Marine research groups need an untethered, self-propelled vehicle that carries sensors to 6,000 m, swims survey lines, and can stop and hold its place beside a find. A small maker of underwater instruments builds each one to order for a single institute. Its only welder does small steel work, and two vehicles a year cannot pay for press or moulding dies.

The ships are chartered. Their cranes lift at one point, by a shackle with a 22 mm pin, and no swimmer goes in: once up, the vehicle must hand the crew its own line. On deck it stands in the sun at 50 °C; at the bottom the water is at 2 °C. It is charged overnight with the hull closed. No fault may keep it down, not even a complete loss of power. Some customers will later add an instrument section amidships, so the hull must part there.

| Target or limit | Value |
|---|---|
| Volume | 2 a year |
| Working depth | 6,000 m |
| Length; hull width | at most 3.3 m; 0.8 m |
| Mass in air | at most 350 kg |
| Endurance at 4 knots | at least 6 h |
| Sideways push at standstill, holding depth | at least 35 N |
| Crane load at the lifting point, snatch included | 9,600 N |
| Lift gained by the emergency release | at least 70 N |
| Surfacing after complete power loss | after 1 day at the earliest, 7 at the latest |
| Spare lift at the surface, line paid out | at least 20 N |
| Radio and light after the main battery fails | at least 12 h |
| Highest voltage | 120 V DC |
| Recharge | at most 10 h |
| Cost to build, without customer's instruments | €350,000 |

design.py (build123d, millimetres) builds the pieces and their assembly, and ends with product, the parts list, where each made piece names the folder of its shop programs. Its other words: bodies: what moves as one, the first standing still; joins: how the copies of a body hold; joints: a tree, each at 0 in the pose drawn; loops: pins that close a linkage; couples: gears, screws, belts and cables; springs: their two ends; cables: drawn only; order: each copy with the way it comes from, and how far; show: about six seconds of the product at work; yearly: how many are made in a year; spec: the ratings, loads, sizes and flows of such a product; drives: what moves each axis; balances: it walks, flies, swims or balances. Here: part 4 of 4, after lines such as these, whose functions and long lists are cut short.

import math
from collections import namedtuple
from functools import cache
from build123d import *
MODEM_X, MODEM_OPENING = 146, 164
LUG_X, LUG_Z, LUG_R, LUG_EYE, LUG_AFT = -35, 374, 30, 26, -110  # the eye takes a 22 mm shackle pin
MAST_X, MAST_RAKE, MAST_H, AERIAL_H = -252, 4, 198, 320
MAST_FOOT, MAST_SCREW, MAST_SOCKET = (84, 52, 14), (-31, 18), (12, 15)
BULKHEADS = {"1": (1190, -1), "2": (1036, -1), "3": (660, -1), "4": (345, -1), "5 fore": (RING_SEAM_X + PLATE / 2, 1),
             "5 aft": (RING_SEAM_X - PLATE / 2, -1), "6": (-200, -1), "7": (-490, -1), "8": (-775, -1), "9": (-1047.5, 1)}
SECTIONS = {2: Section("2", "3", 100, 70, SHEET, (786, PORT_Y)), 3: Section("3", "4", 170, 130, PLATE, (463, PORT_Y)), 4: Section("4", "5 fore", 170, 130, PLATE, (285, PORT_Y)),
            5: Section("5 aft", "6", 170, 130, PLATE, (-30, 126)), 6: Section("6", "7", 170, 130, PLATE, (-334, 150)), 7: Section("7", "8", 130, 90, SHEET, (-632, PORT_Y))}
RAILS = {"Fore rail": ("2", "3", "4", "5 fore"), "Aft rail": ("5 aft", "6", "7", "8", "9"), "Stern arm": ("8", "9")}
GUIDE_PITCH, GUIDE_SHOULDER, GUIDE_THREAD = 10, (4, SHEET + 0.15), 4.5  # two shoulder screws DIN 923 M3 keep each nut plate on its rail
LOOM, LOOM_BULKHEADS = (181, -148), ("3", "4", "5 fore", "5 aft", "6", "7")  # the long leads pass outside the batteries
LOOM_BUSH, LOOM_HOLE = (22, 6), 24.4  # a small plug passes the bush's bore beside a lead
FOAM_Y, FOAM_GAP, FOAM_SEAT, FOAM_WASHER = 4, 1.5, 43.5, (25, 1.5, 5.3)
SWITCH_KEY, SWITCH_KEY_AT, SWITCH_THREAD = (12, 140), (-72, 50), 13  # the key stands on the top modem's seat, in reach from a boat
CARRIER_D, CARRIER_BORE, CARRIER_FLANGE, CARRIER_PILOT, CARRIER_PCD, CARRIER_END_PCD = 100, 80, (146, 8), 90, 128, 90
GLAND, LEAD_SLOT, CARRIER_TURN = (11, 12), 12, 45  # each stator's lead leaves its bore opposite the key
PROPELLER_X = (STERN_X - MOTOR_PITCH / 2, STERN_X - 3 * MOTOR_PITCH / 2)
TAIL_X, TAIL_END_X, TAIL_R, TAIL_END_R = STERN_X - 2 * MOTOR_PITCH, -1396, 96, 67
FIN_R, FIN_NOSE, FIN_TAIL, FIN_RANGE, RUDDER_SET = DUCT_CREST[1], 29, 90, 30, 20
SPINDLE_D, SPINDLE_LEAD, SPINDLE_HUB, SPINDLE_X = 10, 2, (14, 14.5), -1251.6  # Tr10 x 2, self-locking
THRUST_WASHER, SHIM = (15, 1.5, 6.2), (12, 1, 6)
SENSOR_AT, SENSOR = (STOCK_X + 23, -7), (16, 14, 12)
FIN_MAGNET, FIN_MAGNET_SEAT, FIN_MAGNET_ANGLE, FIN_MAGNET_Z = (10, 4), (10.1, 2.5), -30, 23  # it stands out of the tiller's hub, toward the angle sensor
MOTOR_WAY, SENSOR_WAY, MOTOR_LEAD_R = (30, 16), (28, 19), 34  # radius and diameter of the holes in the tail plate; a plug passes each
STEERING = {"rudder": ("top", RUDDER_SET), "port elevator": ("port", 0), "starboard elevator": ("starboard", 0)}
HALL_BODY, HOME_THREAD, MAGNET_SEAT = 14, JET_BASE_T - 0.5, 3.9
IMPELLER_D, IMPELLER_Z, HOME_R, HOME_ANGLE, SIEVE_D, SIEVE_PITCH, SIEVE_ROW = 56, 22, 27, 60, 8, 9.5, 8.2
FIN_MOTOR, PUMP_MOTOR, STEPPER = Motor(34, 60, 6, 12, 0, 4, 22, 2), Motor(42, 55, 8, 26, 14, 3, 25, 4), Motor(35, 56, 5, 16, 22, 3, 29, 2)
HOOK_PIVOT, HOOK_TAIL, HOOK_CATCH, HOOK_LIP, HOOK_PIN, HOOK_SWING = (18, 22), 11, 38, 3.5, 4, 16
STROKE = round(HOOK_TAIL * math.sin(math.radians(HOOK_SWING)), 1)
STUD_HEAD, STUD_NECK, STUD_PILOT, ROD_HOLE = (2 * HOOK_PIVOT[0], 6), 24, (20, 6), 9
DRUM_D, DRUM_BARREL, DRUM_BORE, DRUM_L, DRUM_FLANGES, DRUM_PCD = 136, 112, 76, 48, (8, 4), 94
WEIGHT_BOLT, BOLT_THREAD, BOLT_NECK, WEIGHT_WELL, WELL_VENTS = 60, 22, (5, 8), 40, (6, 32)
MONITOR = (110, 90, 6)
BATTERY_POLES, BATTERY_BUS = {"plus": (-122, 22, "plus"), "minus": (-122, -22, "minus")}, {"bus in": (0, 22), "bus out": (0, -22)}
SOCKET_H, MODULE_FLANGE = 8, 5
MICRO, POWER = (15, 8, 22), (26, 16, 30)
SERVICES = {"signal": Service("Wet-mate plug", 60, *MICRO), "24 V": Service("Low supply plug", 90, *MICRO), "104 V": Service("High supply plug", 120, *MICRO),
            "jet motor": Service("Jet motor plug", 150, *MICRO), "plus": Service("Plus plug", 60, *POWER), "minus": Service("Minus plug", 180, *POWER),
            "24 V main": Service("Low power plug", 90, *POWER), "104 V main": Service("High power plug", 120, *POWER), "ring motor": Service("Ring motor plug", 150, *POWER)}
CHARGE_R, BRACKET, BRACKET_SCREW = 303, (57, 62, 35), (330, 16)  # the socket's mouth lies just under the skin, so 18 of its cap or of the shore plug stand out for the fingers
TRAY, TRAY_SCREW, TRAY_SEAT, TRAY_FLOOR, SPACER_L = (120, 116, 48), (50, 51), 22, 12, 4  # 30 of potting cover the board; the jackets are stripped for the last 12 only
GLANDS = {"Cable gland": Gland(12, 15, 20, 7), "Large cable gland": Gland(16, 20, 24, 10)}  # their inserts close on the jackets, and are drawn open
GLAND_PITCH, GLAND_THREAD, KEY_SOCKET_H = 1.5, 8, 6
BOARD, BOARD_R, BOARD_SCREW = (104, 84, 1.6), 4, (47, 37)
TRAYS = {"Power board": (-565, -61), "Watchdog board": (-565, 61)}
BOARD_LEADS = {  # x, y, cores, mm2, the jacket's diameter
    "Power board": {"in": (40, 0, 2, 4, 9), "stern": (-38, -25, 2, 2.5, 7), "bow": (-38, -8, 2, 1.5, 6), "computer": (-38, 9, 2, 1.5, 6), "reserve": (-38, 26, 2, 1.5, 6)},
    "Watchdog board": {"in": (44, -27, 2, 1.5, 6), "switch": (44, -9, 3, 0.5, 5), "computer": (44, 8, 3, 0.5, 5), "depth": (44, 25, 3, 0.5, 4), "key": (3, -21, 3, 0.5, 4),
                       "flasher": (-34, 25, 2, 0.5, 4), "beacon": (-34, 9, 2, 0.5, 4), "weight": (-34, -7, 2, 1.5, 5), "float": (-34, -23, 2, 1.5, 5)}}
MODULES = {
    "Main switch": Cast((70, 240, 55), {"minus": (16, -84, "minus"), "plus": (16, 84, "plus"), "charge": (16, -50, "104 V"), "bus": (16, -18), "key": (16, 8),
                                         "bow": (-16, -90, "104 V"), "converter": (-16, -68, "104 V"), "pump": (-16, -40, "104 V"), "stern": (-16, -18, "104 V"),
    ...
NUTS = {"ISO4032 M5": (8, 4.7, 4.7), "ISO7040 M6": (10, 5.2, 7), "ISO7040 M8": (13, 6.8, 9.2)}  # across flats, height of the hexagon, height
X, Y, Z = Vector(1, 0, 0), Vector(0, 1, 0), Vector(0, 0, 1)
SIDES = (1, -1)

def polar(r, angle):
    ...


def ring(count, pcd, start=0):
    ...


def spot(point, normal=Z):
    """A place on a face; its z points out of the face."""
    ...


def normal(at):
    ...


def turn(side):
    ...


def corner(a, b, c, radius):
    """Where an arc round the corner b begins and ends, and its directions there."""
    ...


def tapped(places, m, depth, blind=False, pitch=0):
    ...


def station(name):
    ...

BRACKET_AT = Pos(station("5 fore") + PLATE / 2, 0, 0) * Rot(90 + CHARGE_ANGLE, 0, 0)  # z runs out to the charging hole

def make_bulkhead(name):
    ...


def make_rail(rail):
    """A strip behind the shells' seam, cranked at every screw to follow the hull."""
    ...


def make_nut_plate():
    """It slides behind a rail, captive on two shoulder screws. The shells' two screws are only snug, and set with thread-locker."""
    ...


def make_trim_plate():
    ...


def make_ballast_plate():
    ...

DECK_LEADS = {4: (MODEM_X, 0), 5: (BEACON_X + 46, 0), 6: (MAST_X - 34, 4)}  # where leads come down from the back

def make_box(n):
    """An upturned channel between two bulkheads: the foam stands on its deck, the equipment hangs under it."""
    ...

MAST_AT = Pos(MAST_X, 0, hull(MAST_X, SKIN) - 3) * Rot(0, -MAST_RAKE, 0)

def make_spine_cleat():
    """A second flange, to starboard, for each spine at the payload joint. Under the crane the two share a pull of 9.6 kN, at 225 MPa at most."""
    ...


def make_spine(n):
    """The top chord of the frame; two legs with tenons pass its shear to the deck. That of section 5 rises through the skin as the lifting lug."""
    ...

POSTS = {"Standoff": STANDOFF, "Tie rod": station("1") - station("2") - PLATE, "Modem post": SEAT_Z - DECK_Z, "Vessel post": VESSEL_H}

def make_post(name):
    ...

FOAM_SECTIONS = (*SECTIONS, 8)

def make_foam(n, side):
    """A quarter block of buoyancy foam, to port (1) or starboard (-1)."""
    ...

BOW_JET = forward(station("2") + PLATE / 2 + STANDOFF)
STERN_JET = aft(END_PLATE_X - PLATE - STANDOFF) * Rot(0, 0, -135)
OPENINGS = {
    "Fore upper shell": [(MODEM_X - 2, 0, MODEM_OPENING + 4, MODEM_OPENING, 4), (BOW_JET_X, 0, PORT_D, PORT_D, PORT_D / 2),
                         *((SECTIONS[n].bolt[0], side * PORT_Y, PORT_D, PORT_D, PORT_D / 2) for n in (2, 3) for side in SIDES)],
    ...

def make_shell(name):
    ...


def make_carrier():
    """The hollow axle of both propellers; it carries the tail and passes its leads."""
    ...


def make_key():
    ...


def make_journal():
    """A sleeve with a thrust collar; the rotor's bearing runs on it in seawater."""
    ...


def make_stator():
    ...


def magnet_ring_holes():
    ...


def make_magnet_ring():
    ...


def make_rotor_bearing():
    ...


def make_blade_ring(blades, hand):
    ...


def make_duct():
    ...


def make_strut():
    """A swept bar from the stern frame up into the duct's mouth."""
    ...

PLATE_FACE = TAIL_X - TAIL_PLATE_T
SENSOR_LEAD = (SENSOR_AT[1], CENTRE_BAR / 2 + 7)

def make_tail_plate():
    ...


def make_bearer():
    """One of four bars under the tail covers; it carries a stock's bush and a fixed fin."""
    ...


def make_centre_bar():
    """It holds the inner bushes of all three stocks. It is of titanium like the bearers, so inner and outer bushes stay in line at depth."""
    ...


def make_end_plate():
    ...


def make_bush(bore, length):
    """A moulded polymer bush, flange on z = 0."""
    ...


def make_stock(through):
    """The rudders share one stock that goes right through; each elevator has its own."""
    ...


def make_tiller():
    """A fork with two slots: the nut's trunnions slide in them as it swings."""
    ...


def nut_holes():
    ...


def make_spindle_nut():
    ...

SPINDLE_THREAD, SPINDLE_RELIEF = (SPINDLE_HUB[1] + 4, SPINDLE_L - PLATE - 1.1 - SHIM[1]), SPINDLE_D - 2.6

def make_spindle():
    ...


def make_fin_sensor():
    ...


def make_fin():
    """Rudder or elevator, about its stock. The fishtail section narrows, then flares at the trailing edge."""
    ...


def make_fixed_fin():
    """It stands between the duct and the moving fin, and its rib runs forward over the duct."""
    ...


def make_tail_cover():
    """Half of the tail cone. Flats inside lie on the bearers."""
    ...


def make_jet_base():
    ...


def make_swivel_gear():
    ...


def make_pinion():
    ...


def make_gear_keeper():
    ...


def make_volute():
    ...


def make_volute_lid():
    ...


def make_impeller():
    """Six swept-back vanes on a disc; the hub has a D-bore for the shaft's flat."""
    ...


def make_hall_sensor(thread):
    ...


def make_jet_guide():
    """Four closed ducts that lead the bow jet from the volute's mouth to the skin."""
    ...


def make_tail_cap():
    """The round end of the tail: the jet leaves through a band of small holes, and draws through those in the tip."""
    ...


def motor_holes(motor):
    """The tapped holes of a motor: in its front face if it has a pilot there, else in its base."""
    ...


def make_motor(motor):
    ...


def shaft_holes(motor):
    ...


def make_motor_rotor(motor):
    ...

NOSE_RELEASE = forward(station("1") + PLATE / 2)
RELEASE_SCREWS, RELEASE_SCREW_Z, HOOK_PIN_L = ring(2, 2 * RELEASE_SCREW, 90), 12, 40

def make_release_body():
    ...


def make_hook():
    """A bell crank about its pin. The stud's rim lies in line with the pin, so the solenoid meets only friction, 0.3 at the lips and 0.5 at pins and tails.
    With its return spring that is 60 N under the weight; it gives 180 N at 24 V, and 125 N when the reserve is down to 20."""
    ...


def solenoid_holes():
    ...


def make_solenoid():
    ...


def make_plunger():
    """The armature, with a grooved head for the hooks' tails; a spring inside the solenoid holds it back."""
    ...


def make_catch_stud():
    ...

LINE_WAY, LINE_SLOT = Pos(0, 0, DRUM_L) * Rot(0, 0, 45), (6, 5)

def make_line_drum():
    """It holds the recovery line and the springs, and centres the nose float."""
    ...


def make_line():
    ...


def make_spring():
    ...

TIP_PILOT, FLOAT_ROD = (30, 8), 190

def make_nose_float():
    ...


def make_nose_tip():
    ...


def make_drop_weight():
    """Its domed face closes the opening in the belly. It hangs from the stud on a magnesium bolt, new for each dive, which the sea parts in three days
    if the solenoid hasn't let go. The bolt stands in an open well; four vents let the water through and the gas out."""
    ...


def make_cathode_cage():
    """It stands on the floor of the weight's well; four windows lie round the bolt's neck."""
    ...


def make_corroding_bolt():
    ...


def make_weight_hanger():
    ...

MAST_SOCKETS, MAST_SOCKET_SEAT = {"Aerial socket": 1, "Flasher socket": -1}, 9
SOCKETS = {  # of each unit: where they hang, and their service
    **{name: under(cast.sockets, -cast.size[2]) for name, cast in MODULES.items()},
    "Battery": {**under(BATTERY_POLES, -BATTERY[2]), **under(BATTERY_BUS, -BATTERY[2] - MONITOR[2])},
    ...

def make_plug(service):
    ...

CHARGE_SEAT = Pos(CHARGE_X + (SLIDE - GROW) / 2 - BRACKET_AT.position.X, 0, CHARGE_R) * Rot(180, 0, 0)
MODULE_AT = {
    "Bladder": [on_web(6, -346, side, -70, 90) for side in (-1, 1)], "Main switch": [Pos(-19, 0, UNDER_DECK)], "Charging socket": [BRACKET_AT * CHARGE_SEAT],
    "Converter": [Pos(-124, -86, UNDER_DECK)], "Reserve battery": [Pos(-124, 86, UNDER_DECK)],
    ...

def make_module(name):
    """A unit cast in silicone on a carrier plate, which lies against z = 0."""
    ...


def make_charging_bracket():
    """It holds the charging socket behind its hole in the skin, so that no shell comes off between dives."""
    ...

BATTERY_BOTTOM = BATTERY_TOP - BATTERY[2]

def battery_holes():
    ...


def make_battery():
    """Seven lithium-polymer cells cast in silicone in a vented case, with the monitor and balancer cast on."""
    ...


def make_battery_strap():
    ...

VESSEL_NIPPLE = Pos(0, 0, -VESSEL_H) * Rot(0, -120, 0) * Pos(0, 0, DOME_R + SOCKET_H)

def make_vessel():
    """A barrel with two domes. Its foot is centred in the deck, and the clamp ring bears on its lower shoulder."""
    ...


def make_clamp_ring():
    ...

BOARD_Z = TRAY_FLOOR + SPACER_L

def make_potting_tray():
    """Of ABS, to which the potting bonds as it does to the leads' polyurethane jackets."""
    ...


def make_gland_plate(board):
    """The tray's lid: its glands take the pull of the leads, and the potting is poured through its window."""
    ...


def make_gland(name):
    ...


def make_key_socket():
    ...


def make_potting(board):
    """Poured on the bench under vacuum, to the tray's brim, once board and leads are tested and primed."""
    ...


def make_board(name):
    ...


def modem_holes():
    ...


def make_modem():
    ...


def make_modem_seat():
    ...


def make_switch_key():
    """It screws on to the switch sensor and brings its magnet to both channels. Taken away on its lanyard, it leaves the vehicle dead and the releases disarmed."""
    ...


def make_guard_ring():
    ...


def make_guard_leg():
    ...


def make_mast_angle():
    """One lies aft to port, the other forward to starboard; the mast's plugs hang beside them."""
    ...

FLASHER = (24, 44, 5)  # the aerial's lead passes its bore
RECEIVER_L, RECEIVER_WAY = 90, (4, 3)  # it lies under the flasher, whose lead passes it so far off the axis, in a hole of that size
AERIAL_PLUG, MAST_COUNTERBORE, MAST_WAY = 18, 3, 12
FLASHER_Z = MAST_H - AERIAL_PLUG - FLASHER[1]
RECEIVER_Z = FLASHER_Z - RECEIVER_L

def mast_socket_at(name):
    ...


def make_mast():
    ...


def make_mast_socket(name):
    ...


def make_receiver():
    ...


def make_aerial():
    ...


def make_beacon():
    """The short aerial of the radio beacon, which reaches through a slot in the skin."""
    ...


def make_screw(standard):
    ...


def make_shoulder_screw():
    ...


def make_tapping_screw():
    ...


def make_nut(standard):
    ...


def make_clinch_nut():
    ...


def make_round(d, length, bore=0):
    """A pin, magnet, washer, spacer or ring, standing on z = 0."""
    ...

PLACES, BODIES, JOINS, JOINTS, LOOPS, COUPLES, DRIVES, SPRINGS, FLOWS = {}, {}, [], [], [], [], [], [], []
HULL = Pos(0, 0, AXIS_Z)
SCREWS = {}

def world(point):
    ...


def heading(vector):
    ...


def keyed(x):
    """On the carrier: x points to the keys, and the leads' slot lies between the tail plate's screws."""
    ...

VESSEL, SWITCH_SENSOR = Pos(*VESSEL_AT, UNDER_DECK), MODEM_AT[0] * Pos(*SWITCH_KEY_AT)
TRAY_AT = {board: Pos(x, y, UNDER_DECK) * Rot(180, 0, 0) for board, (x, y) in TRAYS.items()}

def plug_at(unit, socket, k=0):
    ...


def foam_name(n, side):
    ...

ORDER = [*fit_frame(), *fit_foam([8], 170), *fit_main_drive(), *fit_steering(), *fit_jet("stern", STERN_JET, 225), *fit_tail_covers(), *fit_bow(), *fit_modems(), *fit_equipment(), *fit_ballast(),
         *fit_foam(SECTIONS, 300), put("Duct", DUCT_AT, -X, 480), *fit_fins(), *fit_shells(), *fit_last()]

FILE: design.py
# ================================================================ looms
def lead(d, *points, finish="black rubber"):
    """A cable along straight runs between the points, with bends of a little over three diameters."""
    points = [Vector(p) for p in points]
    marks = [(points[0], points[1] - points[0])]
    for a, b, c in zip(points, points[1:], points[2:]):
        p, u, q, v = corner(a, b, c, 3.3 * d)
        marks += [(p, u), (q, v)]
    marks.append((points[-1], points[-1] - points[-2]))
    return {"d": d, "finish": finish, "through": [["frame", world(p), heading(way)] for p, way in marks]}


def end(unit, socket, k=0):
    """Where a cable leaves a plug or a board, or a hose its nipple."""
    if unit in TRAYS:
        return (TRAY_AT[unit] * Pos(*BOARD_LEADS[unit][socket][:2], BOARD_Z + BOARD[2])).position
    if socket in SOCKETS[unit]:
        return (plug_at(unit, socket, k) * Pos(0, 0, -SERVICES[SOCKETS[unit][socket][1]].length)).position
    return (MODULE_AT[unit][k] * Pos(*MODULES[unit].nipples[socket], -MODULES[unit].size[2] - SOCKET_H)).position


def onward(unit, socket, k, length):
    """The end of a plug, and a point so far straight on from it."""
    return [point := end(unit, socket, k), point - normal(plug_at(unit, socket, k)) * length]


def drop(point, level):
    return [point, Vector(point.X, point.Y, level)]


def hung(d, a, b, level, *via, **more):
    """A cable that hangs from two ends and runs between them at a level."""
    return lead(d, *drop(end(*a), level), *via, *drop(end(*b), level)[::-1], **more)


def points_on(at, *points):
    return [(at * Pos(*p)).position for p in points]


def jet_leads(jet):
    """Diameter and first points of the leads of a jet's pump, stepper and home sensor, as far as the plate that it stands on."""
    home = polar(HOME_R, HOME_ANGLE)
    pump = [(*polar(r, -33), z) for r, z in ((PUMP_MOTOR.d / 2, -47), (42, -47), (42, -76))]
    return {"pump": (6, points_on(jet, *pump)), "stepper": (5, points_on(jet, (48, 2, -STEPPER.length), (48, 2, -76))),
            "home": (3, points_on(jet, (*home, -HALL_BODY), (*home, -26), (33, 18, -54), (33, 18, -68), (33, 9, -84)))}


HIGH = {"finish": "orange rubber"}  # leads at 104 V


def stern_leads():
    def to_driver(socket, d, points, **more):
        plug, lane = end("Stern driver", socket), points[-1]
        return lead(d, *points, (station("9") + 25, lane.Y, lane.Z), plug - X * 30, plug, **more)

    leads, way, behind = [], SENSOR_WAY[0], PLATE_FACE - 30
    diagonal = [(x, *polar(MOTOR_WAY[0], angle)) for x, angle in ((behind, 225), (TAIL_X + 2, 225), (TAIL_X + 26, 202))]  # it steps aside for the ring motors' leads
    ways = {"pump": ((31, -3.8), [(behind, 0, -way), (TAIL_X, 0, -way)]), "stepper": ((33.8, 2.6), diagonal), "home": ((28, 4), [(behind, -way, -4), (TAIL_X, -way, -4)])}
    for socket, (d, points) in jet_leads(STERN_JET).items():
        lane, rest = ways[socket]
        leads.append(to_driver(socket, d, [*points, *points_on(STERN_JET, (*lane, -140)), *map(Vector, rest)], **(HIGH if socket == "pump" else {})))
    for name, (side, _) in STEERING.items():
        front = SENSOR_AT[0] + SENSOR[0] / 2
        leads += [to_driver(name, 5, points_on(turn(side), (PLATE_FACE, *polar(MOTOR_LEAD_R, 45)))),
                  to_driver(f"{name} angle", 3, points_on(turn(side), (front, *SENSOR_LEAD), (front + 20, *SENSOR_LEAD), (behind, 0, way)))]
    for k, (x, y, r) in enumerate(zip(PROPELLER_X, (-40, 40), (6, -6))):
        gland, bend = points_on(keyed(x), (GLAND[1] - CARRIER_D / 2, 0, 0), (-r, 0, 0))
        leads.append(lead(9, *drop(end("Motor driver", "motor", k), -150), (-800, y, -150), (-905, y / 2, -125), (-985, y / 3, -16), (-1030, bend.Y, bend.Z), bend, gland, **HIGH))
    for socket, source, d, level, via, more in (("power", ("Power board", "stern"), 7, -146, [], {}), ("bus", ("Motor driver", "bus out", 1), 6, -140, [], {}),
                                                ("jet", ("Main switch", "stern"), 6, -140, [(-640, 0, -140), (-420, 16, -160), (-190, 16, -160)], HIGH)):
        plug = end("Stern driver", socket)
        leads.append(lead(d, plug, *drop(plug - X * (3.3 * d + 2), level), (-760, plug.Y * 1.3, level), *via, *drop(end(*source), level)[::-1], **more))
    return leads


def bow_leads():
    leads = []
    along = lambda side, last_x, rise: [(800, side * 95, 3 * rise - 112), *((x, side * LOOM[0], LOOM[1] + rise) for x in (station("3") + 30, last_x))]
    for socket, (d, points) in jet_leads(BOW_JET).items():
        plug = end("Bow driver", socket)
        leads.append(lead(d, *points, (plug.X + 36, plug.Y, -78), *drop(plug, -78)[::-1], **(HIGH if socket == "pump" else {})))
    modem, plug, outlet = end("Acoustic modem", "data", 1), end("Bow driver", "modem"), end("Main switch", "bow")
    coil = onward("Release solenoid", "coil", 0, 34)
    return leads + [
        hung(4, ("Depth sensor", "data"), ("Bow driver", "depth"), -96),
        lead(6, *drop(modem, 4), (modem.X + 40, plug.Y, 4), (846, plug.Y, 4), (846, plug.Y, -76), *drop(plug, -76)[::-1]),
        lead(6, *drop(end("Bow driver", "jet"), -112), *along(-1, outlet.X, -3.5), *drop(outlet, LOOM[1] - 3.5)[::-1], **HIGH),
        lead(6, *drop(end("Bow driver", "power"), -90), *along(-1, station("7") - 30, 3.5), (-560, -120, -176), *drop(end("Power board", "bow"), -176)[::-1]),
        lead(6, *drop(end("Bow driver", "bus"), -80), *along(1, -330, 3.5), *drop(end("Computer", "bow"), -145)[::-1]),
        lead(5, *coil, (1000, coil[1].Y, coil[1].Z), *along(1, station("7") - 30, -3.5), (-560, 130, -176), *drop(end("Watchdog board", "float"), -176)[::-1])]


def power_leads():
    """The batteries' string and monitors, and what the main switch and the converter feed."""
    string = [("Main switch", "plus"), *(("Battery", pole, k) for k in (2, 0, 1, 3) for pole in ("plus", "minus")), ("Main switch", "minus")]
    monitors = [*(("Battery", bus, k) for k in (2, 0, 1, 3) for bus in BATTERY_BUS), ("Main switch", "bus")]
    poles, buses = BATTERY_BOTTOM - SOCKET_H - POWER[2] - 31, BATTERY_BOTTOM - MONITOR[2] - SOCKET_H - MICRO[2] - 18
    shore = points_on(BRACKET_AT, *((CHARGE_SEAT.position.X, 0, CHARGE_R - way) for way in (0, 24)))
    return [
        *(hung(9, a, b, poles, **HIGH) for a, b in zip(string[::2], string[1::2])),
        *(hung(5, a, b, buses) for a, b in zip(monitors[1::2], monitors[2::2])), hung(5, monitors[0], ("Computer", "batteries"), buses, (20, 130, buses), (-30, 130, -205), (-300, 120, -205)),
        lead(6, *shore, (-28, shore[1].Y, shore[1].Z), (-28, -140, -180), *drop(end("Main switch", "charge"), -180)[::-1], **HIGH),
        hung(9, ("Main switch", "front"), ("Motor driver", "power", 0), -190, (-440, 22, -190), **HIGH), hung(9, ("Main switch", "rear"), ("Motor driver", "power", 1), -178, **HIGH),
        hung(6, ("Main switch", "converter"), ("Converter", "in"), -104, **HIGH),
        hung(6, ("Main switch", "pump"), ("Buoyancy pump", "power"), -172, (-220, 4, -172), (-392, 4, -172), **HIGH),
        hung(9, ("Converter", "out"), ("Power board", "in"), -128, (-215, 14, -128), (-400, 14, -128)),
        hung(6, ("Power board", "reserve"), ("Reserve battery", "charge"), -138, (-480, 30, -138)), hung(6, ("Power board", "computer"), ("Computer", "power"), -104),
        hung(6, ("Reserve battery", "out"), ("Watchdog board", "in"), -156, (-380, 108, -156))]


def signal_leads():
    modem = end("Acoustic modem", "data")
    key, arm = (points_on(SWITCH_SENSOR, (*at, -HALL_BODY), (*at, -32)) for at in ring(2, 3.6, 45))
    coil, depth = onward("Release solenoid", "coil", 1, 60), onward("Depth sensor", "data", 1, 15)
    aerial, flasher = (onward(name, *SOCKETS[name], 0, 30) for name in MAST_SOCKETS)
    through = lambda n, dx, dy, level: [(DECK_LEADS[n][0] + dx, DECK_LEADS[n][1] + dy, z) for z in (60, level)]
    return [
        hung(5, ("Computer", "watchdog"), ("Watchdog board", "computer"), -88), hung(5, ("Watchdog board", "switch"), ("Main switch", "watchdog"), -166, (-360, 84, -166)),
        hung(6, ("Computer", "drives"), ("Motor driver", "bus in", 0), -96, (-540, 22, -96)), hung(6, ("Motor driver", "bus out", 0), ("Motor driver", "bus in", 1), -84),
        hung(5, ("Navigation unit", "data"), ("Computer", "navigation"), -128), hung(5, ("Computer", "pump"), ("Buoyancy pump", "bus"), -150),
        lead(5, *coil, *drop(end("Watchdog board", "weight"), coil[1].Z)[::-1]),
        lead(4, *depth, (depth[1].X, depth[1].Y, -110), *drop(end("Watchdog board", "depth"), -110)[::-1]),
        lead(7, *drop(modem, 130), *through(4, 3, 0, -212), (10, -4, -212), (-45, 0, -193), *drop(end("Computer", "modem"), -193)[::-1]),
        lead(3, *key, *((MODEM_X - 14, 12, z) for z in (key[1].Z, 88)), *through(4, -4, 0, -204), *drop(end("Main switch", "key"), -204)[::-1]),
        lead(3, *arm, *((MODEM_X - 20, 12, z) for z in (arm[1].Z, 88)), *through(4, -8, 0, -200), (10, 30, -200), (-50, 44, -184), (-400, 44, -184), *drop(end("Key socket", "key"), -184)[::-1]),
        lead(4, end("Watchdog board", "key"), (HULL.inverse() * PLACES["Key socket"][0] * Pos(0, 0, GLAND_THREAD)).position),
        lead(4, *onward("Beacon aerial", "power", 0, 20), (DECK_LEADS[5][0], 11, 120), *through(5, 0, 0, -116), (-230, 36, -120), *drop(end("Watchdog board", "beacon"), -120)[::-1]),
        # The mast's leads hang slack under the deck, so that their plugs can be drawn up through the skin
        lead(5, *aerial, (DECK_LEADS[6][0], MAST_SOCKET[1], aerial[1].Z), *through(6, 0, 4, -90), (-330, 10, -90), (-330, 34, -110), *drop(end("Computer", "aerial"), -110)[::-1]),
        lead(4, *flasher, (DECK_LEADS[6][0] - 6, -MAST_SOCKET[1], flasher[1].Z), *through(6, -4, -3, -104), (-420, 4, -112), *drop(end("Watchdog board", "flasher"), -112)[::-1])]


def mast_leads():
    """The aerial's coaxial lead comes down the flasher's bore and is cast into the receiver. Only supply and serial data pass the sockets in the foot."""
    leads, low = [lead(2, *points_on(MAST_AT, (0, 0, FLASHER_Z), (0, 0, MAST_H - AERIAL_PLUG)))], MAST_SOCKET_SEAT / 2
    for name, r, top in zip(MAST_SOCKETS, (0, RECEIVER_WAY[0]), (RECEIVER_Z, FLASHER_Z)):
        seat = mast_socket_at(name).position
        way = seat.normalized()
        leads.append(lead(2, *points_on(MAST_AT, seat - way * 7 + Z * low, way * r + Z * low, way * r + Z * top)))
    return leads


def hoses():
    nipple, starboard, port = VESSEL * VESSEL_NIPPLE, end("Bladder", "oil"), end("Bladder", "oil", 1)
    return [lead(6, nipple.position, bend := nipple.position + normal(nipple) * 10, *drop(end("Buoyancy pump", "vessel"), bend.Z)[::-1], finish="titanium"),
            lead(6, starboard, *drop(starboard - Y * 21, -98), (starboard.X, -250, -170), (-400, -175, -170), *drop(end("Buoyancy pump", "starboard"), -170)[::-1], finish="clear"),
            lead(6, port, *drop(port + Y * 21, -98), (port.X, 250, -170), (-420, 130, -230), *drop(end("Buoyancy pump", "port"), -230)[::-1], finish="clear")]


def recovery_line():
    coil, stud = points_on(NOSE_RELEASE * LINE_WAY, (DRUM_BARREL / 2 + 6, 0, -2.2), (STUD_NECK / 2, 0, -2.2))
    return {"d": 4, "finish": "orange plastic", "through": [[body, world(point), heading(stud - coil)] for body, point in (("frame", coil), ("nose float", stud))]}


if __name__ == "__main__":
    assembly = Compound(children=[
        *[at * make_bulkhead("1") for at in PLACES["Bulkhead 1"]],  # Bulkhead 1
        *[at * make_bulkhead("2") for at in PLACES["Bulkhead 2"]],  # Bulkhead 2
        *[at * make_bulkhead("3") for at in PLACES["Bulkhead 3"]],  # Bulkhead 3
        *[at * make_bulkhead("4") for at in PLACES["Bulkhead 4"]],  # Bulkhead 4
        *[at * make_bulkhead("5 fore") for at in PLACES["Bulkhead 5 fore"]],  # Bulkhead 5 fore
        *[at * make_bulkhead("5 aft") for at in PLACES["Bulkhead 5 aft"]],  # Bulkhead 5 aft
        *[at * make_bulkhead("6") for at in PLACES["Bulkhead 6"]],  # Bulkhead 6
        *[at * make_bulkhead("7") for at in PLACES["Bulkhead 7"]],  # Bulkhead 7
        *[at * make_bulkhead("8") for at in PLACES["Bulkhead 8"]],  # Bulkhead 8
        *[at * make_bulkhead("9") for at in PLACES["Bulkhead 9"]],  # Bulkhead 9
        *[at * make_box(2) for at in PLACES["Box 2"]],  # Box 2
        *[at * make_spine(2) for at in PLACES["Spine 2"]],  # Spine 2
        *[at * make_box(3) for at in PLACES["Box 3"]],  # Box 3
        *[at * make_spine(3) for at in PLACES["Spine 3"]],  # Spine 3
        *[at * make_box(4) for at in PLACES["Box 4"]],  # Box 4
        *[at * make_spine(4) for at in PLACES["Spine 4"]],  # Spine 4
        *[at * make_box(5) for at in PLACES["Box 5"]],  # Box 5
        *[at * make_spine(5) for at in PLACES["Lifting spine"]],  # Lifting spine
        *[at * make_box(6) for at in PLACES["Box 6"]],  # Box 6
        *[at * make_spine(6) for at in PLACES["Spine 6"]],  # Spine 6
        *[at * make_box(7) for at in PLACES["Box 7"]],  # Box 7
        *[at * make_spine(7) for at in PLACES["Spine 7"]],  # Spine 7
        *[at * make_spine_cleat() for at in PLACES["Spine cleat"]],  # Spine cleat
        *[at * make_rail("Fore rail") for at in PLACES["Fore rail"]],  # Fore rail
        *[at * make_rail("Aft rail") for at in PLACES["Aft rail"]],  # Aft rail
        *[at * make_rail("Stern arm") for at in PLACES["Stern arm"]],  # Stern arm
        *[at * make_post("Standoff") for at in PLACES["Standoff"]],  # Standoff
        *[at * make_post("Tie rod") for at in PLACES["Tie rod"]],  # Tie rod
        *[at * make_post("Modem post") for at in PLACES["Modem post"]],  # Modem post
        *[at * make_post("Vessel post") for at in PLACES["Vessel post"]],  # Vessel post
        *[at * make_foam(2, 1) for at in PLACES["Foam 2 port"]],  # Foam 2 port
        *[at * make_foam(2, -1) for at in PLACES["Foam 2 starboard"]],  # Foam 2 starboard
        *[at * make_foam(3, 1) for at in PLACES["Foam 3 port"]],  # Foam 3 port
        *[at * make_foam(3, -1) for at in PLACES["Foam 3 starboard"]],  # Foam 3 starboard
        *[at * make_foam(4, 1) for at in PLACES["Foam 4 port"]],  # Foam 4 port
        *[at * make_foam(4, -1) for at in PLACES["Foam 4 starboard"]],  # Foam 4 starboard
        *[at * make_foam(5, 1) for at in PLACES["Foam 5 port"]],  # Foam 5 port
        *[at * make_foam(5, -1) for at in PLACES["Foam 5 starboard"]],  # Foam 5 starboard
        *[at * make_foam(6, 1) for at in PLACES["Foam 6 port"]],  # Foam 6 port
        *[at * make_foam(6, -1) for at in PLACES["Foam 6 starboard"]],  # Foam 6 starboard
        *[at * make_foam(7, 1) for at in PLACES["Foam 7 port"]],  # Foam 7 port
        *[at * make_foam(7, -1) for at in PLACES["Foam 7 starboard"]],  # Foam 7 starboard
        *[at * make_foam(8, 1) for at in PLACES["Foam 8 port"]],  # Foam 8 port
        *[at * make_foam(8, -1) for at in PLACES["Foam 8 starboard"]],  # Foam 8 starboard
        *[at * make_trim_plate() for at in PLACES["Trim plate"]],  # Trim plate
        *[at * make_ballast_plate() for at in PLACES["Ballast plate"]],  # Ballast plate
        *[at * make_nut_plate() for at in PLACES["Nut plate"]],  # Nut plate
        *[at * make_shoulder_screw() for at in PLACES["Shoulder screw"]],  # Shoulder screw
        *[at * make_round(*FOAM_WASHER) for at in PLACES["Foam washer"]],  # Foam washer
        *[at * make_shell("Fore upper shell") for at in PLACES["Fore upper shell"]],  # Fore upper shell
        *[at * make_shell("Fore lower shell") for at in PLACES["Fore lower shell"]],  # Fore lower shell
        *[at * make_shell("Aft upper shell") for at in PLACES["Aft upper shell"]],  # Aft upper shell
        *[at * make_shell("Aft lower shell") for at in PLACES["Aft lower shell"]],  # Aft lower shell
        *[at * make_carrier() for at in PLACES["Motor carrier"]],  # Motor carrier
        *[at * make_key() for at in PLACES["Key"]],  # Key
        *[at * make_journal() for at in PLACES["Journal"]],  # Journal
        *[at * make_stator() for at in PLACES["Ring motor stator"]],  # Ring motor stator
        *[at * make_magnet_ring() for at in PLACES["Ring motor magnets"]],  # Ring motor magnets
        *[at * make_rotor_bearing() for at in PLACES["Rotor bearing"]],  # Rotor bearing
        *[at * make_blade_ring(8, 1) for at in PLACES["Front blade ring"]],  # Front blade ring
        *[at * make_blade_ring(7, -1) for at in PLACES["Rear blade ring"]],  # Rear blade ring
        *[at * make_duct() for at in PLACES["Duct"]],  # Duct
        *[at * make_strut() for at in PLACES["Duct strut"]],  # Duct strut
        *[at * make_tail_plate() for at in PLACES["Tail plate"]],  # Tail plate
        *[at * make_bearer() for at in PLACES["Bearer"]],  # Bearer
        *[at * make_bush(12, 15) for at in PLACES["Stock bush"]],  # Stock bush
        *[at * make_centre_bar() for at in PLACES["Centre bar"]],  # Centre bar
        *[at * make_bush(12, 7) for at in PLACES["Centre bush"]],  # Centre bush
        *[at * make_end_plate() for at in PLACES["End plate"]],  # End plate
        *[at * make_bush(6, 6) for at in PLACES["Spindle bush"]],  # Spindle bush
        *[at * make_motor(FIN_MOTOR) for at in PLACES["Fin motor"]],  # Fin motor
        *[at * make_motor_rotor(FIN_MOTOR) for at in PLACES["Fin motor rotor"]],  # Fin motor rotor
        *[at * make_spindle() for at in PLACES["Spindle"]],  # Spindle
        *[at * make_spindle_nut() for at in PLACES["Spindle nut"]],  # Spindle nut
        *[at * make_round(*THRUST_WASHER) for at in PLACES["Thrust washer"]],  # Thrust washer
        *[at * make_round(*SHIM) for at in PLACES["Shim"]],  # Shim
        *[at * make_tiller() for at in PLACES["Tiller"]],  # Tiller
        *[at * make_round(*FIN_MAGNET) for at in PLACES["Fin magnet"]],  # Fin magnet
        *[at * make_round(4, 2.5) for at in PLACES["Magnet"]],  # Magnet
        *[at * make_fin_sensor() for at in PLACES["Fin angle sensor"]],  # Fin angle sensor
        *[at * make_stock(True) for at in PLACES["Rudder stock"]],  # Rudder stock
        *[at * make_stock(False) for at in PLACES["Elevator stock"]],  # Elevator stock
        *[at * make_round(4, 20, 2.4) for at in PLACES["Spring pin"]],  # Spring pin
        *[at * make_fin() for at in PLACES["Fin"]],  # Fin
        *[at * make_fixed_fin() for at in PLACES["Fixed fin"]],  # Fixed fin
        *[at * make_tail_cover() for at in PLACES["Tail cover"]],  # Tail cover
        *[at * make_tail_cap() for at in PLACES["Tail cap"]],  # Tail cap
        *[at * make_jet_base() for at in PLACES["Jet base"]],  # Jet base
        *[at * make_motor(STEPPER) for at in PLACES["Swivel stepper"]],  # Swivel stepper
        *[at * make_motor_rotor(STEPPER) for at in PLACES["Swivel stepper rotor"]],  # Swivel stepper rotor
        *[at * make_pinion() for at in PLACES["Pinion"]],  # Pinion
        *[at * make_swivel_gear() for at in PLACES["Swivel gear"]],  # Swivel gear
        *[at * make_gear_keeper() for at in PLACES["Gear keeper"]],  # Gear keeper
        *[at * make_hall_sensor(HOME_THREAD) for at in PLACES["Home sensor"]],  # Home sensor
        *[at * make_motor(PUMP_MOTOR) for at in PLACES["Pump motor"]],  # Pump motor
        *[at * make_motor_rotor(PUMP_MOTOR) for at in PLACES["Pump motor rotor"]],  # Pump motor rotor
        *[at * make_impeller() for at in PLACES["Impeller"]],  # Impeller
        *[at * make_volute() for at in PLACES["Volute"]],  # Volute
        *[at * make_volute_lid() for at in PLACES["Volute lid"]],  # Volute lid
        *[at * make_jet_guide() for at in PLACES["Jet guide"]],  # Jet guide
        *[at * make_solenoid() for at in PLACES["Release solenoid"]],  # Release solenoid
        *[at * make_plunger() for at in PLACES["Release plunger"]],  # Release plunger
        *[at * make_release_body() for at in PLACES["Release body"]],  # Release body
        *[at * make_hook() for at in PLACES["Hook"]],  # Hook
        *[at * make_round(HOOK_PIN, HOOK_PIN_L) for at in PLACES["Hook pin"]],  # Hook pin
        *[at * make_catch_stud() for at in PLACES["Catch stud"]],  # Catch stud
        *[at * make_line_drum() for at in PLACES["Line drum"]],  # Line drum
        *[at * make_line() for at in PLACES["Recovery line"]],  # Recovery line
        *[at * make_spring() for at in PLACES["Eject spring"]],  # Eject spring
        *[at * make_nose_float() for at in PLACES["Nose float"]],  # Nose float
        *[at * make_screw(f"ROD M8x{FLOAT_ROD}") for at in PLACES["Float rod"]],  # Float rod
        *[at * make_nose_tip() for at in PLACES["Nose tip"]],  # Nose tip
        *[at * make_weight_hanger() for at in PLACES["Weight hanger"]],  # Weight hanger
        *[at * make_drop_weight() for at in PLACES["Drop weight"]],  # Drop weight
        *[at * make_cathode_cage() for at in PLACES["Cathode cage"]],  # Cathode cage
        *[at * make_corroding_bolt() for at in PLACES["Corroding bolt"]],  # Corroding bolt
        *[at * make_battery() for at in PLACES["Battery"]],  # Battery
        *[at * make_battery_strap() for at in PLACES["Battery strap"]],  # Battery strap
        *[at * make_module("Main switch") for at in PLACES["Main switch"]],  # Main switch
        *[at * make_module("Converter") for at in PLACES["Converter"]],  # Converter
        *[at * make_module("Reserve battery") for at in PLACES["Reserve battery"]],  # Reserve battery
        *[at * make_module("Navigation unit") for at in PLACES["Navigation unit"]],  # Navigation unit
        *[at * make_module("Computer") for at in PLACES["Computer"]],  # Computer
        *[at * make_module("Buoyancy pump") for at in PLACES["Buoyancy pump"]],  # Buoyancy pump
        *[at * make_module("Bladder") for at in PLACES["Bladder"]],  # Bladder
        *[at * make_module("Motor driver") for at in PLACES["Motor driver"]],  # Motor driver
        *[at * make_module("Bow driver") for at in PLACES["Bow driver"]],  # Bow driver
        *[at * make_module("Depth sensor") for at in PLACES["Depth sensor"]],  # Depth sensor
        *[at * make_module("Stern driver") for at in PLACES["Stern driver"]],  # Stern driver
        *[at * make_module("Charging socket") for at in PLACES["Charging socket"]],  # Charging socket
        *[at * make_charging_bracket() for at in PLACES["Charging bracket"]],  # Charging bracket
        *[at * make_hall_sensor(SWITCH_THREAD) for at in PLACES["Switch sensor"]],  # Switch sensor
        *[at * make_switch_key() for at in PLACES["Switch key"]],  # Switch key
        *[at * make_bush(*LOOM_BUSH) for at in PLACES["Loom bush"]],  # Loom bush
        *[at * make_plug("signal") for at in PLACES["Wet-mate plug"]],  # Wet-mate plug
        *[at * make_plug("24 V") for at in PLACES["Low supply plug"]],  # Low supply plug
        *[at * make_plug("104 V") for at in PLACES["High supply plug"]],  # High supply plug
        *[at * make_plug("jet motor") for at in PLACES["Jet motor plug"]],  # Jet motor plug
        *[at * make_plug("plus") for at in PLACES["Plus plug"]],  # Plus plug
        *[at * make_plug("minus") for at in PLACES["Minus plug"]],  # Minus plug
        *[at * make_plug("24 V main") for at in PLACES["Low power plug"]],  # Low power plug
        *[at * make_plug("104 V main") for at in PLACES["High power plug"]],  # High power plug
        *[at * make_plug("ring motor") for at in PLACES["Ring motor plug"]],  # Ring motor plug
        *[at * make_plug("signal") for at in PLACES["Blanking plug"]],  # Blanking plug
        *[at * make_plug("104 V") for at in PLACES["Charging cap"]],  # Charging cap
        *[at * make_potting_tray() for at in PLACES["Potting tray"]],  # Potting tray
        *[at * make_gland_plate("Power board") for at in PLACES["Power gland plate"]],  # Power gland plate
        *[at * make_gland_plate("Watchdog board") for at in PLACES["Watchdog gland plate"]],  # Watchdog gland plate
        *[at * make_potting("Power board") for at in PLACES["Power potting"]],  # Power potting
        *[at * make_potting("Watchdog board") for at in PLACES["Watchdog potting"]],  # Watchdog potting
        *[at * make_gland("Cable gland") for at in PLACES["Cable gland"]],  # Cable gland
        *[at * make_gland("Large cable gland") for at in PLACES["Large cable gland"]],  # Large cable gland
        *[at * make_key_socket() for at in PLACES["Key socket"]],  # Key socket
        *[at * make_round(6, SPACER_L, 3.2) for at in PLACES["Board spacer"]],  # Board spacer
        *[at * make_board("Power board") for at in PLACES["Power board"]],  # Power board
        *[at * make_board("Watchdog board") for at in PLACES["Watchdog board"]],  # Watchdog board
        *[at * make_vessel() for at in PLACES["Buoyancy vessel"]],  # Buoyancy vessel
        *[at * make_clamp_ring() for at in PLACES["Clamp ring"]],  # Clamp ring
        *[at * make_modem() for at in PLACES["Acoustic modem"]],  # Acoustic modem
        *[at * make_modem_seat() for at in PLACES["Modem seat"]],  # Modem seat
        *[at * make_guard_ring() for at in PLACES["Guard ring"]],  # Guard ring
        *[at * make_guard_leg() for at in PLACES["Guard leg"]],  # Guard leg
        *[at * make_mast_angle() for at in PLACES["Mast angle"]],  # Mast angle
        *[at * make_mast() for at in PLACES["Mast"]],  # Mast
        *[at * make_mast_socket("Aerial socket") for at in PLACES["Aerial socket"]],  # Aerial socket
        *[at * make_mast_socket("Flasher socket") for at in PLACES["Flasher socket"]],  # Flasher socket
        *[at * make_receiver() for at in PLACES["Receiver"]],  # Receiver
        *[at * make_round(*FLASHER) for at in PLACES["Flasher"]],  # Flasher
        *[at * make_aerial() for at in PLACES["Aerial"]],  # Aerial
        *[at * make_beacon() for at in PLACES["Beacon aerial"]],  # Beacon aerial
        *[at * make_tapping_screw() for at in PLACES["Tapping screw"]],  # Tapping screw
        *[at * make_clinch_nut() for at in PLACES["Clinch nut"]],  # Clinch nut
        *[at * make_nut("ISO4032 M5") for at in PLACES["Nut M5"]],  # Nut M5
        *[at * make_nut("ISO7040 M6") for at in PLACES["Lock nut M6"]],  # Lock nut M6
        *[at * make_nut("ISO7040 M8") for at in PLACES["Lock nut M8"]],  # Lock nut M8
        *[at * make_screw("ISO7380 M3x8") for at in PLACES["Button screw M3x8"]],  # Button screw M3x8
        *[at * make_screw("ISO7380 M3x12") for at in PLACES["Button screw M3x12"]],  # Button screw M3x12
        *[at * make_screw("ISO7380 M3x16") for at in PLACES["Button screw M3x16"]],  # Button screw M3x16
        *[at * make_screw("ISO7380 M3x25") for at in PLACES["Button screw M3x25"]],  # Button screw M3x25
        *[at * make_screw("ISO7380 M4x12") for at in PLACES["Button screw M4x12"]],  # Button screw M4x12
        *[at * make_screw("ISO7380 M5x8") for at in PLACES["Button screw M5x8"]],  # Button screw M5x8
        *[at * make_screw("ISO7380 M5x10") for at in PLACES["Button screw M5x10"]],  # Button screw M5x10
        *[at * make_screw("ISO7380 M5x16") for at in PLACES["Button screw M5x16"]],  # Button screw M5x16
        *[at * make_screw("ISO7380 M5x20") for at in PLACES["Button screw M5x20"]],  # Button screw M5x20
        *[at * make_screw("ISO7380 M5x25") for at in PLACES["Button screw M5x25"]],  # Button screw M5x25
        *[at * make_screw("ISO7380 M5x50") for at in PLACES["Button screw M5x50"]],  # Button screw M5x50
        *[at * make_screw("ISO7380 M6x12") for at in PLACES["Button screw M6x12"]],  # Button screw M6x12
        *[at * make_screw("ISO7380 M6x20") for at in PLACES["Button screw M6x20"]],  # Button screw M6x20
        *[at * make_screw("ISO7380 M6x25") for at in PLACES["Button screw M6x25"]],  # Button screw M6x25
        *[at * make_screw("ISO7380 M6x30") for at in PLACES["Button screw M6x30"]],  # Button screw M6x30
        *[at * make_screw("ISO7380 M8x20") for at in PLACES["Button screw M8x20"]],  # Button screw M8x20

        *[at * make_screw("ISO4762 M4x20") for at in PLACES["Cap screw M4x20"]],  # Cap screw M4x20
        *[at * make_screw("ISO4762 M4x25") for at in PLACES["Cap screw M4x25"]],  # Cap screw M4x25
        *[at * make_screw("ISO4762 M5x16") for at in PLACES["Cap screw M5x16"]],  # Cap screw M5x16
        *[at * make_screw("ISO4762 M5x25") for at in PLACES["Cap screw M5x25"]],  # Cap screw M5x25
        *[at * make_screw("ISO4762 M5x30") for at in PLACES["Cap screw M5x30"]],  # Cap screw M5x30
        *[at * make_screw("ISO4762 M5x35") for at in PLACES["Cap screw M5x35"]],  # Cap screw M5x35
        *[at * make_screw("ISO4762 M5x55") for at in PLACES["Cap screw M5x55"]],  # Cap screw M5x55
        *[at * make_screw("ISO4762 M6x12") for at in PLACES["Cap screw M6x12"]],  # Cap screw M6x12
        *[at * make_screw("ISO10642 M3x10") for at in PLACES["Countersunk screw M3x10"]],  # Countersunk screw M3x10
        *[at * make_screw("ISO10642 M3x12") for at in PLACES["Countersunk screw M3x12"]],  # Countersunk screw M3x12
        *[at * make_screw("ISO10642 M4x8") for at in PLACES["Countersunk screw M4x8"]],  # Countersunk screw M4x8
        *[at * make_screw("ISO10642 M4x12") for at in PLACES["Countersunk screw M4x12"]],  # Countersunk screw M4x12
        *[at * make_screw("ISO10642 M4x16") for at in PLACES["Countersunk screw M4x16"]],  # Countersunk screw M4x16
        *[at * make_screw("ISO10642 M5x10") for at in PLACES["Countersunk screw M5x10"]],  # Countersunk screw M5x10
        *[at * make_screw("ISO10642 M5x16") for at in PLACES["Countersunk screw M5x16"]],  # Countersunk screw M5x16
        *[at * make_screw("ISO10642 M5x20") for at in PLACES["Countersunk screw M5x20"]],  # Countersunk screw M5x20
        *[at * make_screw("ISO10642 M5x25") for at in PLACES["Countersunk screw M5x25"]],  # Countersunk screw M5x25
        *[at * make_screw("ISO10642 M5x40") for at in PLACES["Countersunk screw M5x40"]],  # Countersunk screw M5x40
        *[at * make_screw("ISO4026 M3x4") for at in PLACES["Set screw M3x4"]],  # Set screw M3x4
        *[at * make_screw("ISO4026 M4x4") for at in PLACES["Set screw M4x4"]],  # Set screw M4x4
    ])


# ================================================================ product
def threads(holes, male=False):
    return [{"male": male, "d": hole.d, "pitch": hole.pitch, "from": [round(v, 3) for v in hole.at.position], "to": [round(v, 3) for v in (hole.at * Pos(0, 0, -hole.depth)).position]}
            for hole in holes if hole.kind == "tapped"]


def made(material, finish, *names, **more):
    return {name: {"folder": name.lower().replace(" ", "_"), "material": material, "finish": finish, **more} for name in names}


def bought(name, finish, material, grams, holes=(), **more):
    return {"bought": name, "finish": finish, "material": material, "grams": grams, **({"threads": threads(holes)} if holes else {}), **more}


def male(m, length, top=0):
    return threads(tapped([spot((0, 0, top))], m, length), True)


def motor_unit(piece, name, motor, grams):
    return {piece: bought(name, "black plastic", "stainless steel 316", grams[0], motor_holes(motor)),
            f"{piece} rotor": bought(name, "stainless steel", "stainless steel 316", grams[1], shaft_holes(motor))}


TITANIUM, GRADE_5, ACETAL, YELLOW, CAST = "titanium grade 2", "titanium grade 5", "acetal (POM)", "#f2c200", "#c9cfd2 plastic"
RING_MOTOR = "frameless outer-rotor brushless ring motor 176 mm, 110 V 750 W, 12 N m, with Hall sensors, potted for 600 bar"
RELEASE_SOLENOID = "push solenoid 24 V 120 W pulse, 180 N at 3 mm, with return spring, coil and armature sheathed in titanium, potted for 600 bar"
CAST_MODULES = {
    "Main switch": ("magnet-operated main switch 120 V with 40 A fuse, six fused outlets, solid-state drive cut-off, charging input and CAN", 1500),
    "Charging socket": ("flanged wet-mate charging socket 120 V 10 A with long barrel and lead", 70),
    "Converter": ("DC-DC converter 110 V to 24 V, 750 W", 2100),
    "Reserve battery": ("lithium-titanate reserve battery 24 V 4 Ah with charger, protection and thermistor", 2700),
    "Navigation unit": ("inertial navigation unit 24 V 10 W", 2600),
    "Computer": ("control computer with CAN and serial ports, 24 V 25 W", 1500),
    "Buoyancy pump": ("hydraulic buoyancy pump with valve, volume counter and CAN driver, 110 V 400 W", 2900),
    "Bladder": ("oil bladder 2 l, filled", 2000),
    "Motor driver": ("brushless motor driver 120 V 20 A with CAN", 1200),
    "Bow driver": ("CAN node with a brushless driver 120 V 8 A and a stepper driver 24 V 3 A", 900),
    "Depth sensor": ("depth sensor 600 bar, 24 V, with serial output", 220),
    "Stern driver": ("CAN node with a brushless driver 120 V 8 A, and three servo drivers and a stepper driver 24 V 3 A", 1100),
}

product = {
    "name": "Pressure-tolerant deep-sea vehicle",
    "yearly": 2,
    "pieces": {
        **made(TITANIUM, "titanium", *(f"Bulkhead {name}" for name in BULKHEADS), *(f"Box {n}" for n in SECTIONS), *(f"Spine {n}" for n in SECTIONS if n != 5), *RAILS, *POSTS,
               "End plate", "Gear keeper", "Hook", "Weight hanger", "Battery strap", "Modem seat", "Mast angle", "Motor carrier", "Journal", "Tail plate", "Bearer", "Tiller",
               "Rudder stock", "Elevator stock", "Pinion", "Centre bar", "Spine cleat", "Charging bracket"),
        **made(TITANIUM, "#3a3632 paint", "Lifting spine"),
        **made(TITANIUM, "titanium", "Spindle", threads=threads(tapped([spot((0, 0, SPINDLE_THREAD[1]))], SPINDLE_D, SPINDLE_THREAD[1] - SPINDLE_THREAD[0], pitch=SPINDLE_LEAD), True)),
        **made(ACETAL, "white plastic", "Spindle nut", threads=threads(nut_holes())),
        **made(ACETAL, "white plastic", "Rotor bearing", "Jet base", "Swivel gear", "Catch stud", "Volute lid", "Line drum", "Clamp ring", "Power gland plate", "Watchdog gland plate"),
        **made("ABS", "black plastic", "Potting tray"),
        **made(ACETAL, "black plastic", "Duct strut", "Switch key"),
        **made(ACETAL, f"{YELLOW} plastic", "Nose tip"),
        **made("HDPE", "black plastic", "Duct"),
        **made("ABS", f"{YELLOW} plastic", *OPENINGS),
        **made("PA12", f"{YELLOW} paint", "Tail cover", "Tail cap"),
        **made("PA12", "black plastic", "Fin", "Fixed fin", "Volute", "Impeller", "Jet guide", "Release body"),
        **made("PA12", "#b9bcc0 plastic", "Front blade ring", "Rear blade ring"),  # the powder is aluminium-filled
        **made("resin", "#ece6d6 plastic", "Mast"),
        **made("stainless steel 316", "stainless steel", "Guard ring", "Guard leg", "Cathode cage"),
        **made("stainless steel 304", "stainless steel", "Eject spring"),
        **made("mild steel S235", f"{YELLOW} paint", "Drop weight"),
        **made("FR4", "green plastic", *TRAYS),
        **made("foam", f"{YELLOW} paint", "Nose float"),
        **made("foam", "#96382a plastic", *(foam_name(n, side) for n in FOAM_SECTIONS for side in SIDES)),
        **made(TITANIUM, "titanium", "Nut plate"),
        **made("stainless steel 316", "stainless steel", "Trim plate", "Ballast plate"),
        "Ring motor stator": bought(RING_MOTOR, "black plastic", "copper", 1650),
        "Ring motor magnets": bought(RING_MOTOR, "black plastic", "stainless steel 316", 1250, magnet_ring_holes()),
        **motor_unit("Fin motor", "brushless servo gearmotor 34 mm, 24 V 40 W, 1 N m at 260 rpm, potted for 600 bar", FIN_MOTOR, (190, 70)),
        **motor_unit("Pump motor", "brushless motor 42 mm, 110 V 400 W, 0.85 N m at 4500 rpm, sea-cooled, potted for 600 bar", PUMP_MOTOR, (290, 90)),
        **motor_unit("Swivel stepper", "stepper gearmotor 35 x 56 mm, 10 to 1, 24 V 1.5 A, 0.8 N m, with encoder, potted for 600 bar", STEPPER, (240, 50)),
        "Release solenoid": bought(RELEASE_SOLENOID, "titanium", TITANIUM, 470, solenoid_holes()),
        "Release plunger": bought(RELEASE_SOLENOID, "titanium", TITANIUM, 70),
        "Battery": bought("hard-cased lithium battery pack 25.9 V 50 Ah, silicone filled, with protection, balancer, thermistor and CAN monitor", CAST, "PP", 15000, battery_holes()),
        **{piece: bought(f"{name}, cast for 600 bar", "black rubber" if piece == "Bladder" else CAST, "PA6", grams) for piece, (name, grams) in CAST_MODULES.items()},
        "Buoyancy vessel": bought("hydraulic buoyancy vessel 4 l for 600 bar, of titanium grade 5", "titanium", GRADE_5, 5250),
        "Acoustic modem": bought("acoustic modem with USBL positioning, 24 V 60 W, 6000 m", "#2c2f33 plastic", TITANIUM, 4400, modem_holes()),
        "Fin angle sensor": bought("magnetic angle sensor 5 V, potted", "black plastic", "PA6", 5),
        "Home sensor": bought(f"Hall sensor M6 x {HOME_THREAD}, 5 V, potted", "titanium", TITANIUM, 6, threads=male(6, HOME_THREAD, HOME_THREAD)),
        "Switch sensor": bought(f"redundant Hall switch M6 x {SWITCH_THREAD}, two separate channels, 5 to 30 V, potted", "titanium", TITANIUM, 6, threads=male(6, SWITCH_THREAD, SWITCH_THREAD)),
        "Key socket": bought("wet-mate bulkhead socket M12 x 1.5, keyed for signal, with leads", "black rubber", "PA6", 14,
                             threads=threads(tapped([spot((0, 0, GLAND_THREAD))], GLANDS["Cable gland"].thread, GLAND_THREAD, pitch=GLAND_PITCH), True)),
        **{name: bought(f"cable gland M{gland.thread} x 1.5 with strain relief, for {gland.bore - 4} to {gland.bore} mm", "grey plastic", "PA6", gland.thread - 8,
                        threads=threads(tapped([spot((0, 0, 0))], gland.thread, GLAND_THREAD, pitch=GLAND_PITCH), True)) for name, gland in GLANDS.items()},
        **{f"{kind} potting": bought("two-part soft polyurethane potting compound for seawater", "#b8862f plastic", "polyurethane", 330) for kind in ("Power", "Watchdog")},
        "Receiver": bought("GPS receiver and 868 MHz radio modem with diplexer, RS-232, 24 V 2 W, potted for 600 bar", CAST, "PA6", 60),
        "Flasher": bought("LED ring flasher 24 V 2 W, potted", "yellow plastic", "PC", 25),
        "Aerial": bought("GPS and radio rod aerial, potted", "black rubber", "PA6", 130),
        "Beacon aerial": bought("GPS radio beacon 24 V 2 W with rod aerial, potted", "black rubber", "PA6", 60),
        **{s.plug: bought(f"wet-mate plug {s.d} mm, {10 if s.d == MICRO[0] else 50} A a contact, keyed for {service}, moulded on its cable", "red rubber", "PA6", 12 if s.d == MICRO[0] else 40)
           for service, s in SERVICES.items()},
        "Blanking plug": bought("blanking plug 15 mm, keyed for signal", "red rubber", "PA6", 12),
        "Charging cap": bought("blanking plug 15 mm, keyed for 104 V", "black rubber", "PA6", 12),
        **{name: bought(f"cast-in wet-mate socket 15 mm, keyed for the {name.split()[0].lower()}", "black rubber", "PA6", 8) for name in MAST_SOCKETS},
        "Corroding bolt": bought(f"galvanic timed-release bolt M8 x {WEIGHT_BOLT}, lacquered, bare at its neck and under its head, 3 days at 2 C", "aluminium", "magnesium", 7,
                                 threads=male(8, BOLT_THREAD, BOLT_THREAD - WEIGHT_BOLT)),
        "Shoulder screw": bought("flat-head shoulder screw DIN 923 M3 x 3", "titanium", TITANIUM, 0.6, threads=male(3, GUIDE_THREAD)),
        "Recovery line": bought("floating recovery line 4 mm x 8 m", "orange plastic", "PP", 65),
        # Bushes and spring pins are sold oversize, and are drawn as pressed in
        "Stock bush": bought("flanged polymer plain bush 12 x 14 x 15, flange 20", "#d9cfa0 plastic", ACETAL, 1.2),
        "Spindle bush": bought("flanged polymer plain bush 6 x 8 x 6, flange 12", "#d9cfa0 plastic", ACETAL, 0.3),
        "Centre bush": bought("flanged polymer plain bush 12 x 14 x 7, flange 20", "#d9cfa0 plastic", ACETAL, 0.7),
        "Thrust washer": bought("polymer thrust washer 6.2 x 15 x 1.5", "#d9cfa0 plastic", ACETAL, 0.3),
        "Shim": bought("shim ring DIN 988 6 x 12 x 1", "stainless steel", "stainless steel 316", 0.7),
        "Loom bush": bought("flanged cable bush 22 x 24 x 6, flange 30", "black plastic", "PA6", 0.8),
        "Key": bought("parallel key DIN 6885 A 8 x 7 x 25", "titanium", TITANIUM, 6),
        "Spring pin": bought("spring pin ISO 8752 4 x 20", "titanium", GRADE_5, 0.7),
        "Foam washer": bought("penny washer M5, 25 x 1.5", "titanium", TITANIUM, 3.2),
        "Board spacer": bought("nylon spacer sleeve 6 x 3.2 x 4", "white plastic", "PA6", 0.1),
        "Hook pin": bought(f"grooved pin ISO 8745 {HOOK_PIN} x {HOOK_PIN_L}", "titanium", GRADE_5, 2.2),  # its grooves are left out
        "Magnet": {"bought": "MAGNET 4x2.5"},  # it is epoxy coated against the sea
        "Fin magnet": {"bought": f"MAGNET {FIN_MAGNET[0]}x{FIN_MAGNET[1]}"},  # it is epoxy coated against the sea
        "Float rod": {"bought": f"ROD M8x{FLOAT_ROD}", "finish": "titanium", "material": TITANIUM},
        "Tapping screw": {"bought": "TAPPING 2.9x9.5", "finish": "stainless steel", "material": "stainless steel 316"},
        **{name: {"bought": standard, "finish": "stainless steel", "material": "stainless steel 316"} for name, standard in zip(("Nut M5", "Lock nut M6", "Lock nut M8"), NUTS)},
        "Clinch nut": {"bought": "CLINCH M5", "finish": "stainless steel", "material": "stainless steel 316"},  # of a hardened grade, to bite into titanium
        # Screws without a lock nut are set with thread-locker
        **{name: {"bought": standard, "finish": "titanium", "material": GRADE_5} for name, standard in SCREWS.items()},
    },
    "bodies": {"frame": [], **BODIES},
    "joins": JOINS,
    "joints": JOINTS,
    "loops": LOOPS,
    "couples": COUPLES,
    "springs": SPRINGS,
    "drives": DRIVES,
    # Rails
    #   104 V, 40 A: four batteries in series, each one's minus to the next one's plus, through the main switch with its fuse and cut-off.
    #     Its fused outlets feed both motor drivers (20 A each), both jets' drivers and the buoyancy pump (8 A each), and the converter (10 A).
    #     At their peaks the propellers take 30 A, or the two jets 14 A while the propellers stand; the converter takes 5.1 A and the buoyancy pump 4 A.
    #   24 V, 31 A: the converter, through the power board's fuses to the stern driver (9.5 A peak), bow driver (4.5), computer (6) and reserve charger (1): 21 A.
    #   24 V reserve, 6 A: the reserve battery, to the watchdog board, which has a fuse for each solenoid, the beacon, the flasher, its depth sensor, its channel of the switch sensor and itself.
    # Loads
    #   Ring motors with Hall sensors, 15 A peak: a motor driver each, by 9 mm cables through the carrier's slot and bore.
    #   Fin motors (2.5 A peak) with their angle sensors, stern pump (6.8 A peak at 104 V), stepper with encoder (1.5 A) and home sensor: stern driver, through the tail plate and the carrier.
    #   Bow pump, stepper, home sensor, depth sensor and keel modem: bow driver, with 104 V and 24 V by the starboard loom and CAN by the port one.
    #   Top modem, navigation unit, the mast's GPS receiver and radio modem (24 V and RS-232) and a spare socket for a payload (2 A): computer.
    #   CAN from the computer: through both motor drivers to the stern driver; through the batteries' monitors to the main switch; to the bow driver; to the buoyancy pump.
    #   Solenoids (5 A, one at a time), beacon and flasher: watchdog board, so the vehicle can be found for a day after the main battery has gone.
    #   Charging, 10 A: through the capped socket behind the hole in the fore lower shell, to the main switch, which keeps it dead until the charger answers.
    #   Stop: with the key out the main switch is open and the watchdog disarmed. Each reads the key by a channel and a lead of its own, the watchdog's fed from the reserve,
    #     and under water the watchdog stays armed whatever its channel says. On timeout, depth, low voltage or loss of the main supply it opens the cut-off,
    #     and drops the weight only if its own depth sensor finds the vehicle under water.
    #   No axis has a brake, and the sea cools every module.
    # Every lead that passes a wall has a plug that passes it too; only those inside the mast are cast in, and the boards' go through their glands before they are soldered.
    # The leads are tied into looms, and the looms to the bulkheads; the ties are left out
    "cables": [*stern_leads(), *bow_leads(), *power_leads(), *signal_leads(), *mast_leads(), *hoses(), recovery_line()],
    "order": ORDER,
    "balances": True,  # it swims
    "show": [
        {"move": {"front propeller": 540, "rear propeller": 540, "rudder": -FIN_RANGE - RUDDER_SET}, "seconds": 1.5},
        {"move": {"front propeller": 1080, "rear propeller": 1080, "rudder": -RUDDER_SET, "port elevator": FIN_RANGE, "starboard elevator": -FIN_RANGE}, "seconds": 1.2},
        {"move": {"front propeller": 1620, "rear propeller": 1620, "port elevator": -FIN_RANGE, "starboard elevator": FIN_RANGE}, "seconds": 1.2},
        {"move": {"port elevator": 0, "starboard elevator": 0, "bow jet": 180, "stern jet": 180, "bow impeller": 1080, "stern impeller": 1080}, "seconds": 1.2},
        {"move": {"float release": STROKE}, "seconds": 0.3},
        {"move": {"nose float": 100}, "seconds": 0.8},
    ],
    # With 3.8 l in its vessel it hangs level and neutral at the surface. Emptied, it floats with 38 N, and with 25 N once the nose float has left:
    # crown, key and lifting eye are then out of the water. The denser sea at 6000 m makes it 18 to 23 N light, which the fins hold down under way,
    # and the jets' 60 N in a hover. The drop weight frees another 80 N.
    "spec": {"grams": 300000, "volts": 104, "flows": FLOWS,
             "loads": [{"on": "Lifting spine-1", "newtons": 9600, "way": [0, 0, 1], "at": world(Vector(LUG_X, 0, LUG_Z + LUG_EYE / 2))},  # with 190 l of water still aboard, doubled for the crane's snatch
                       *({"joint": name, "newton_metres": 15} for name in STEERING)]},
}
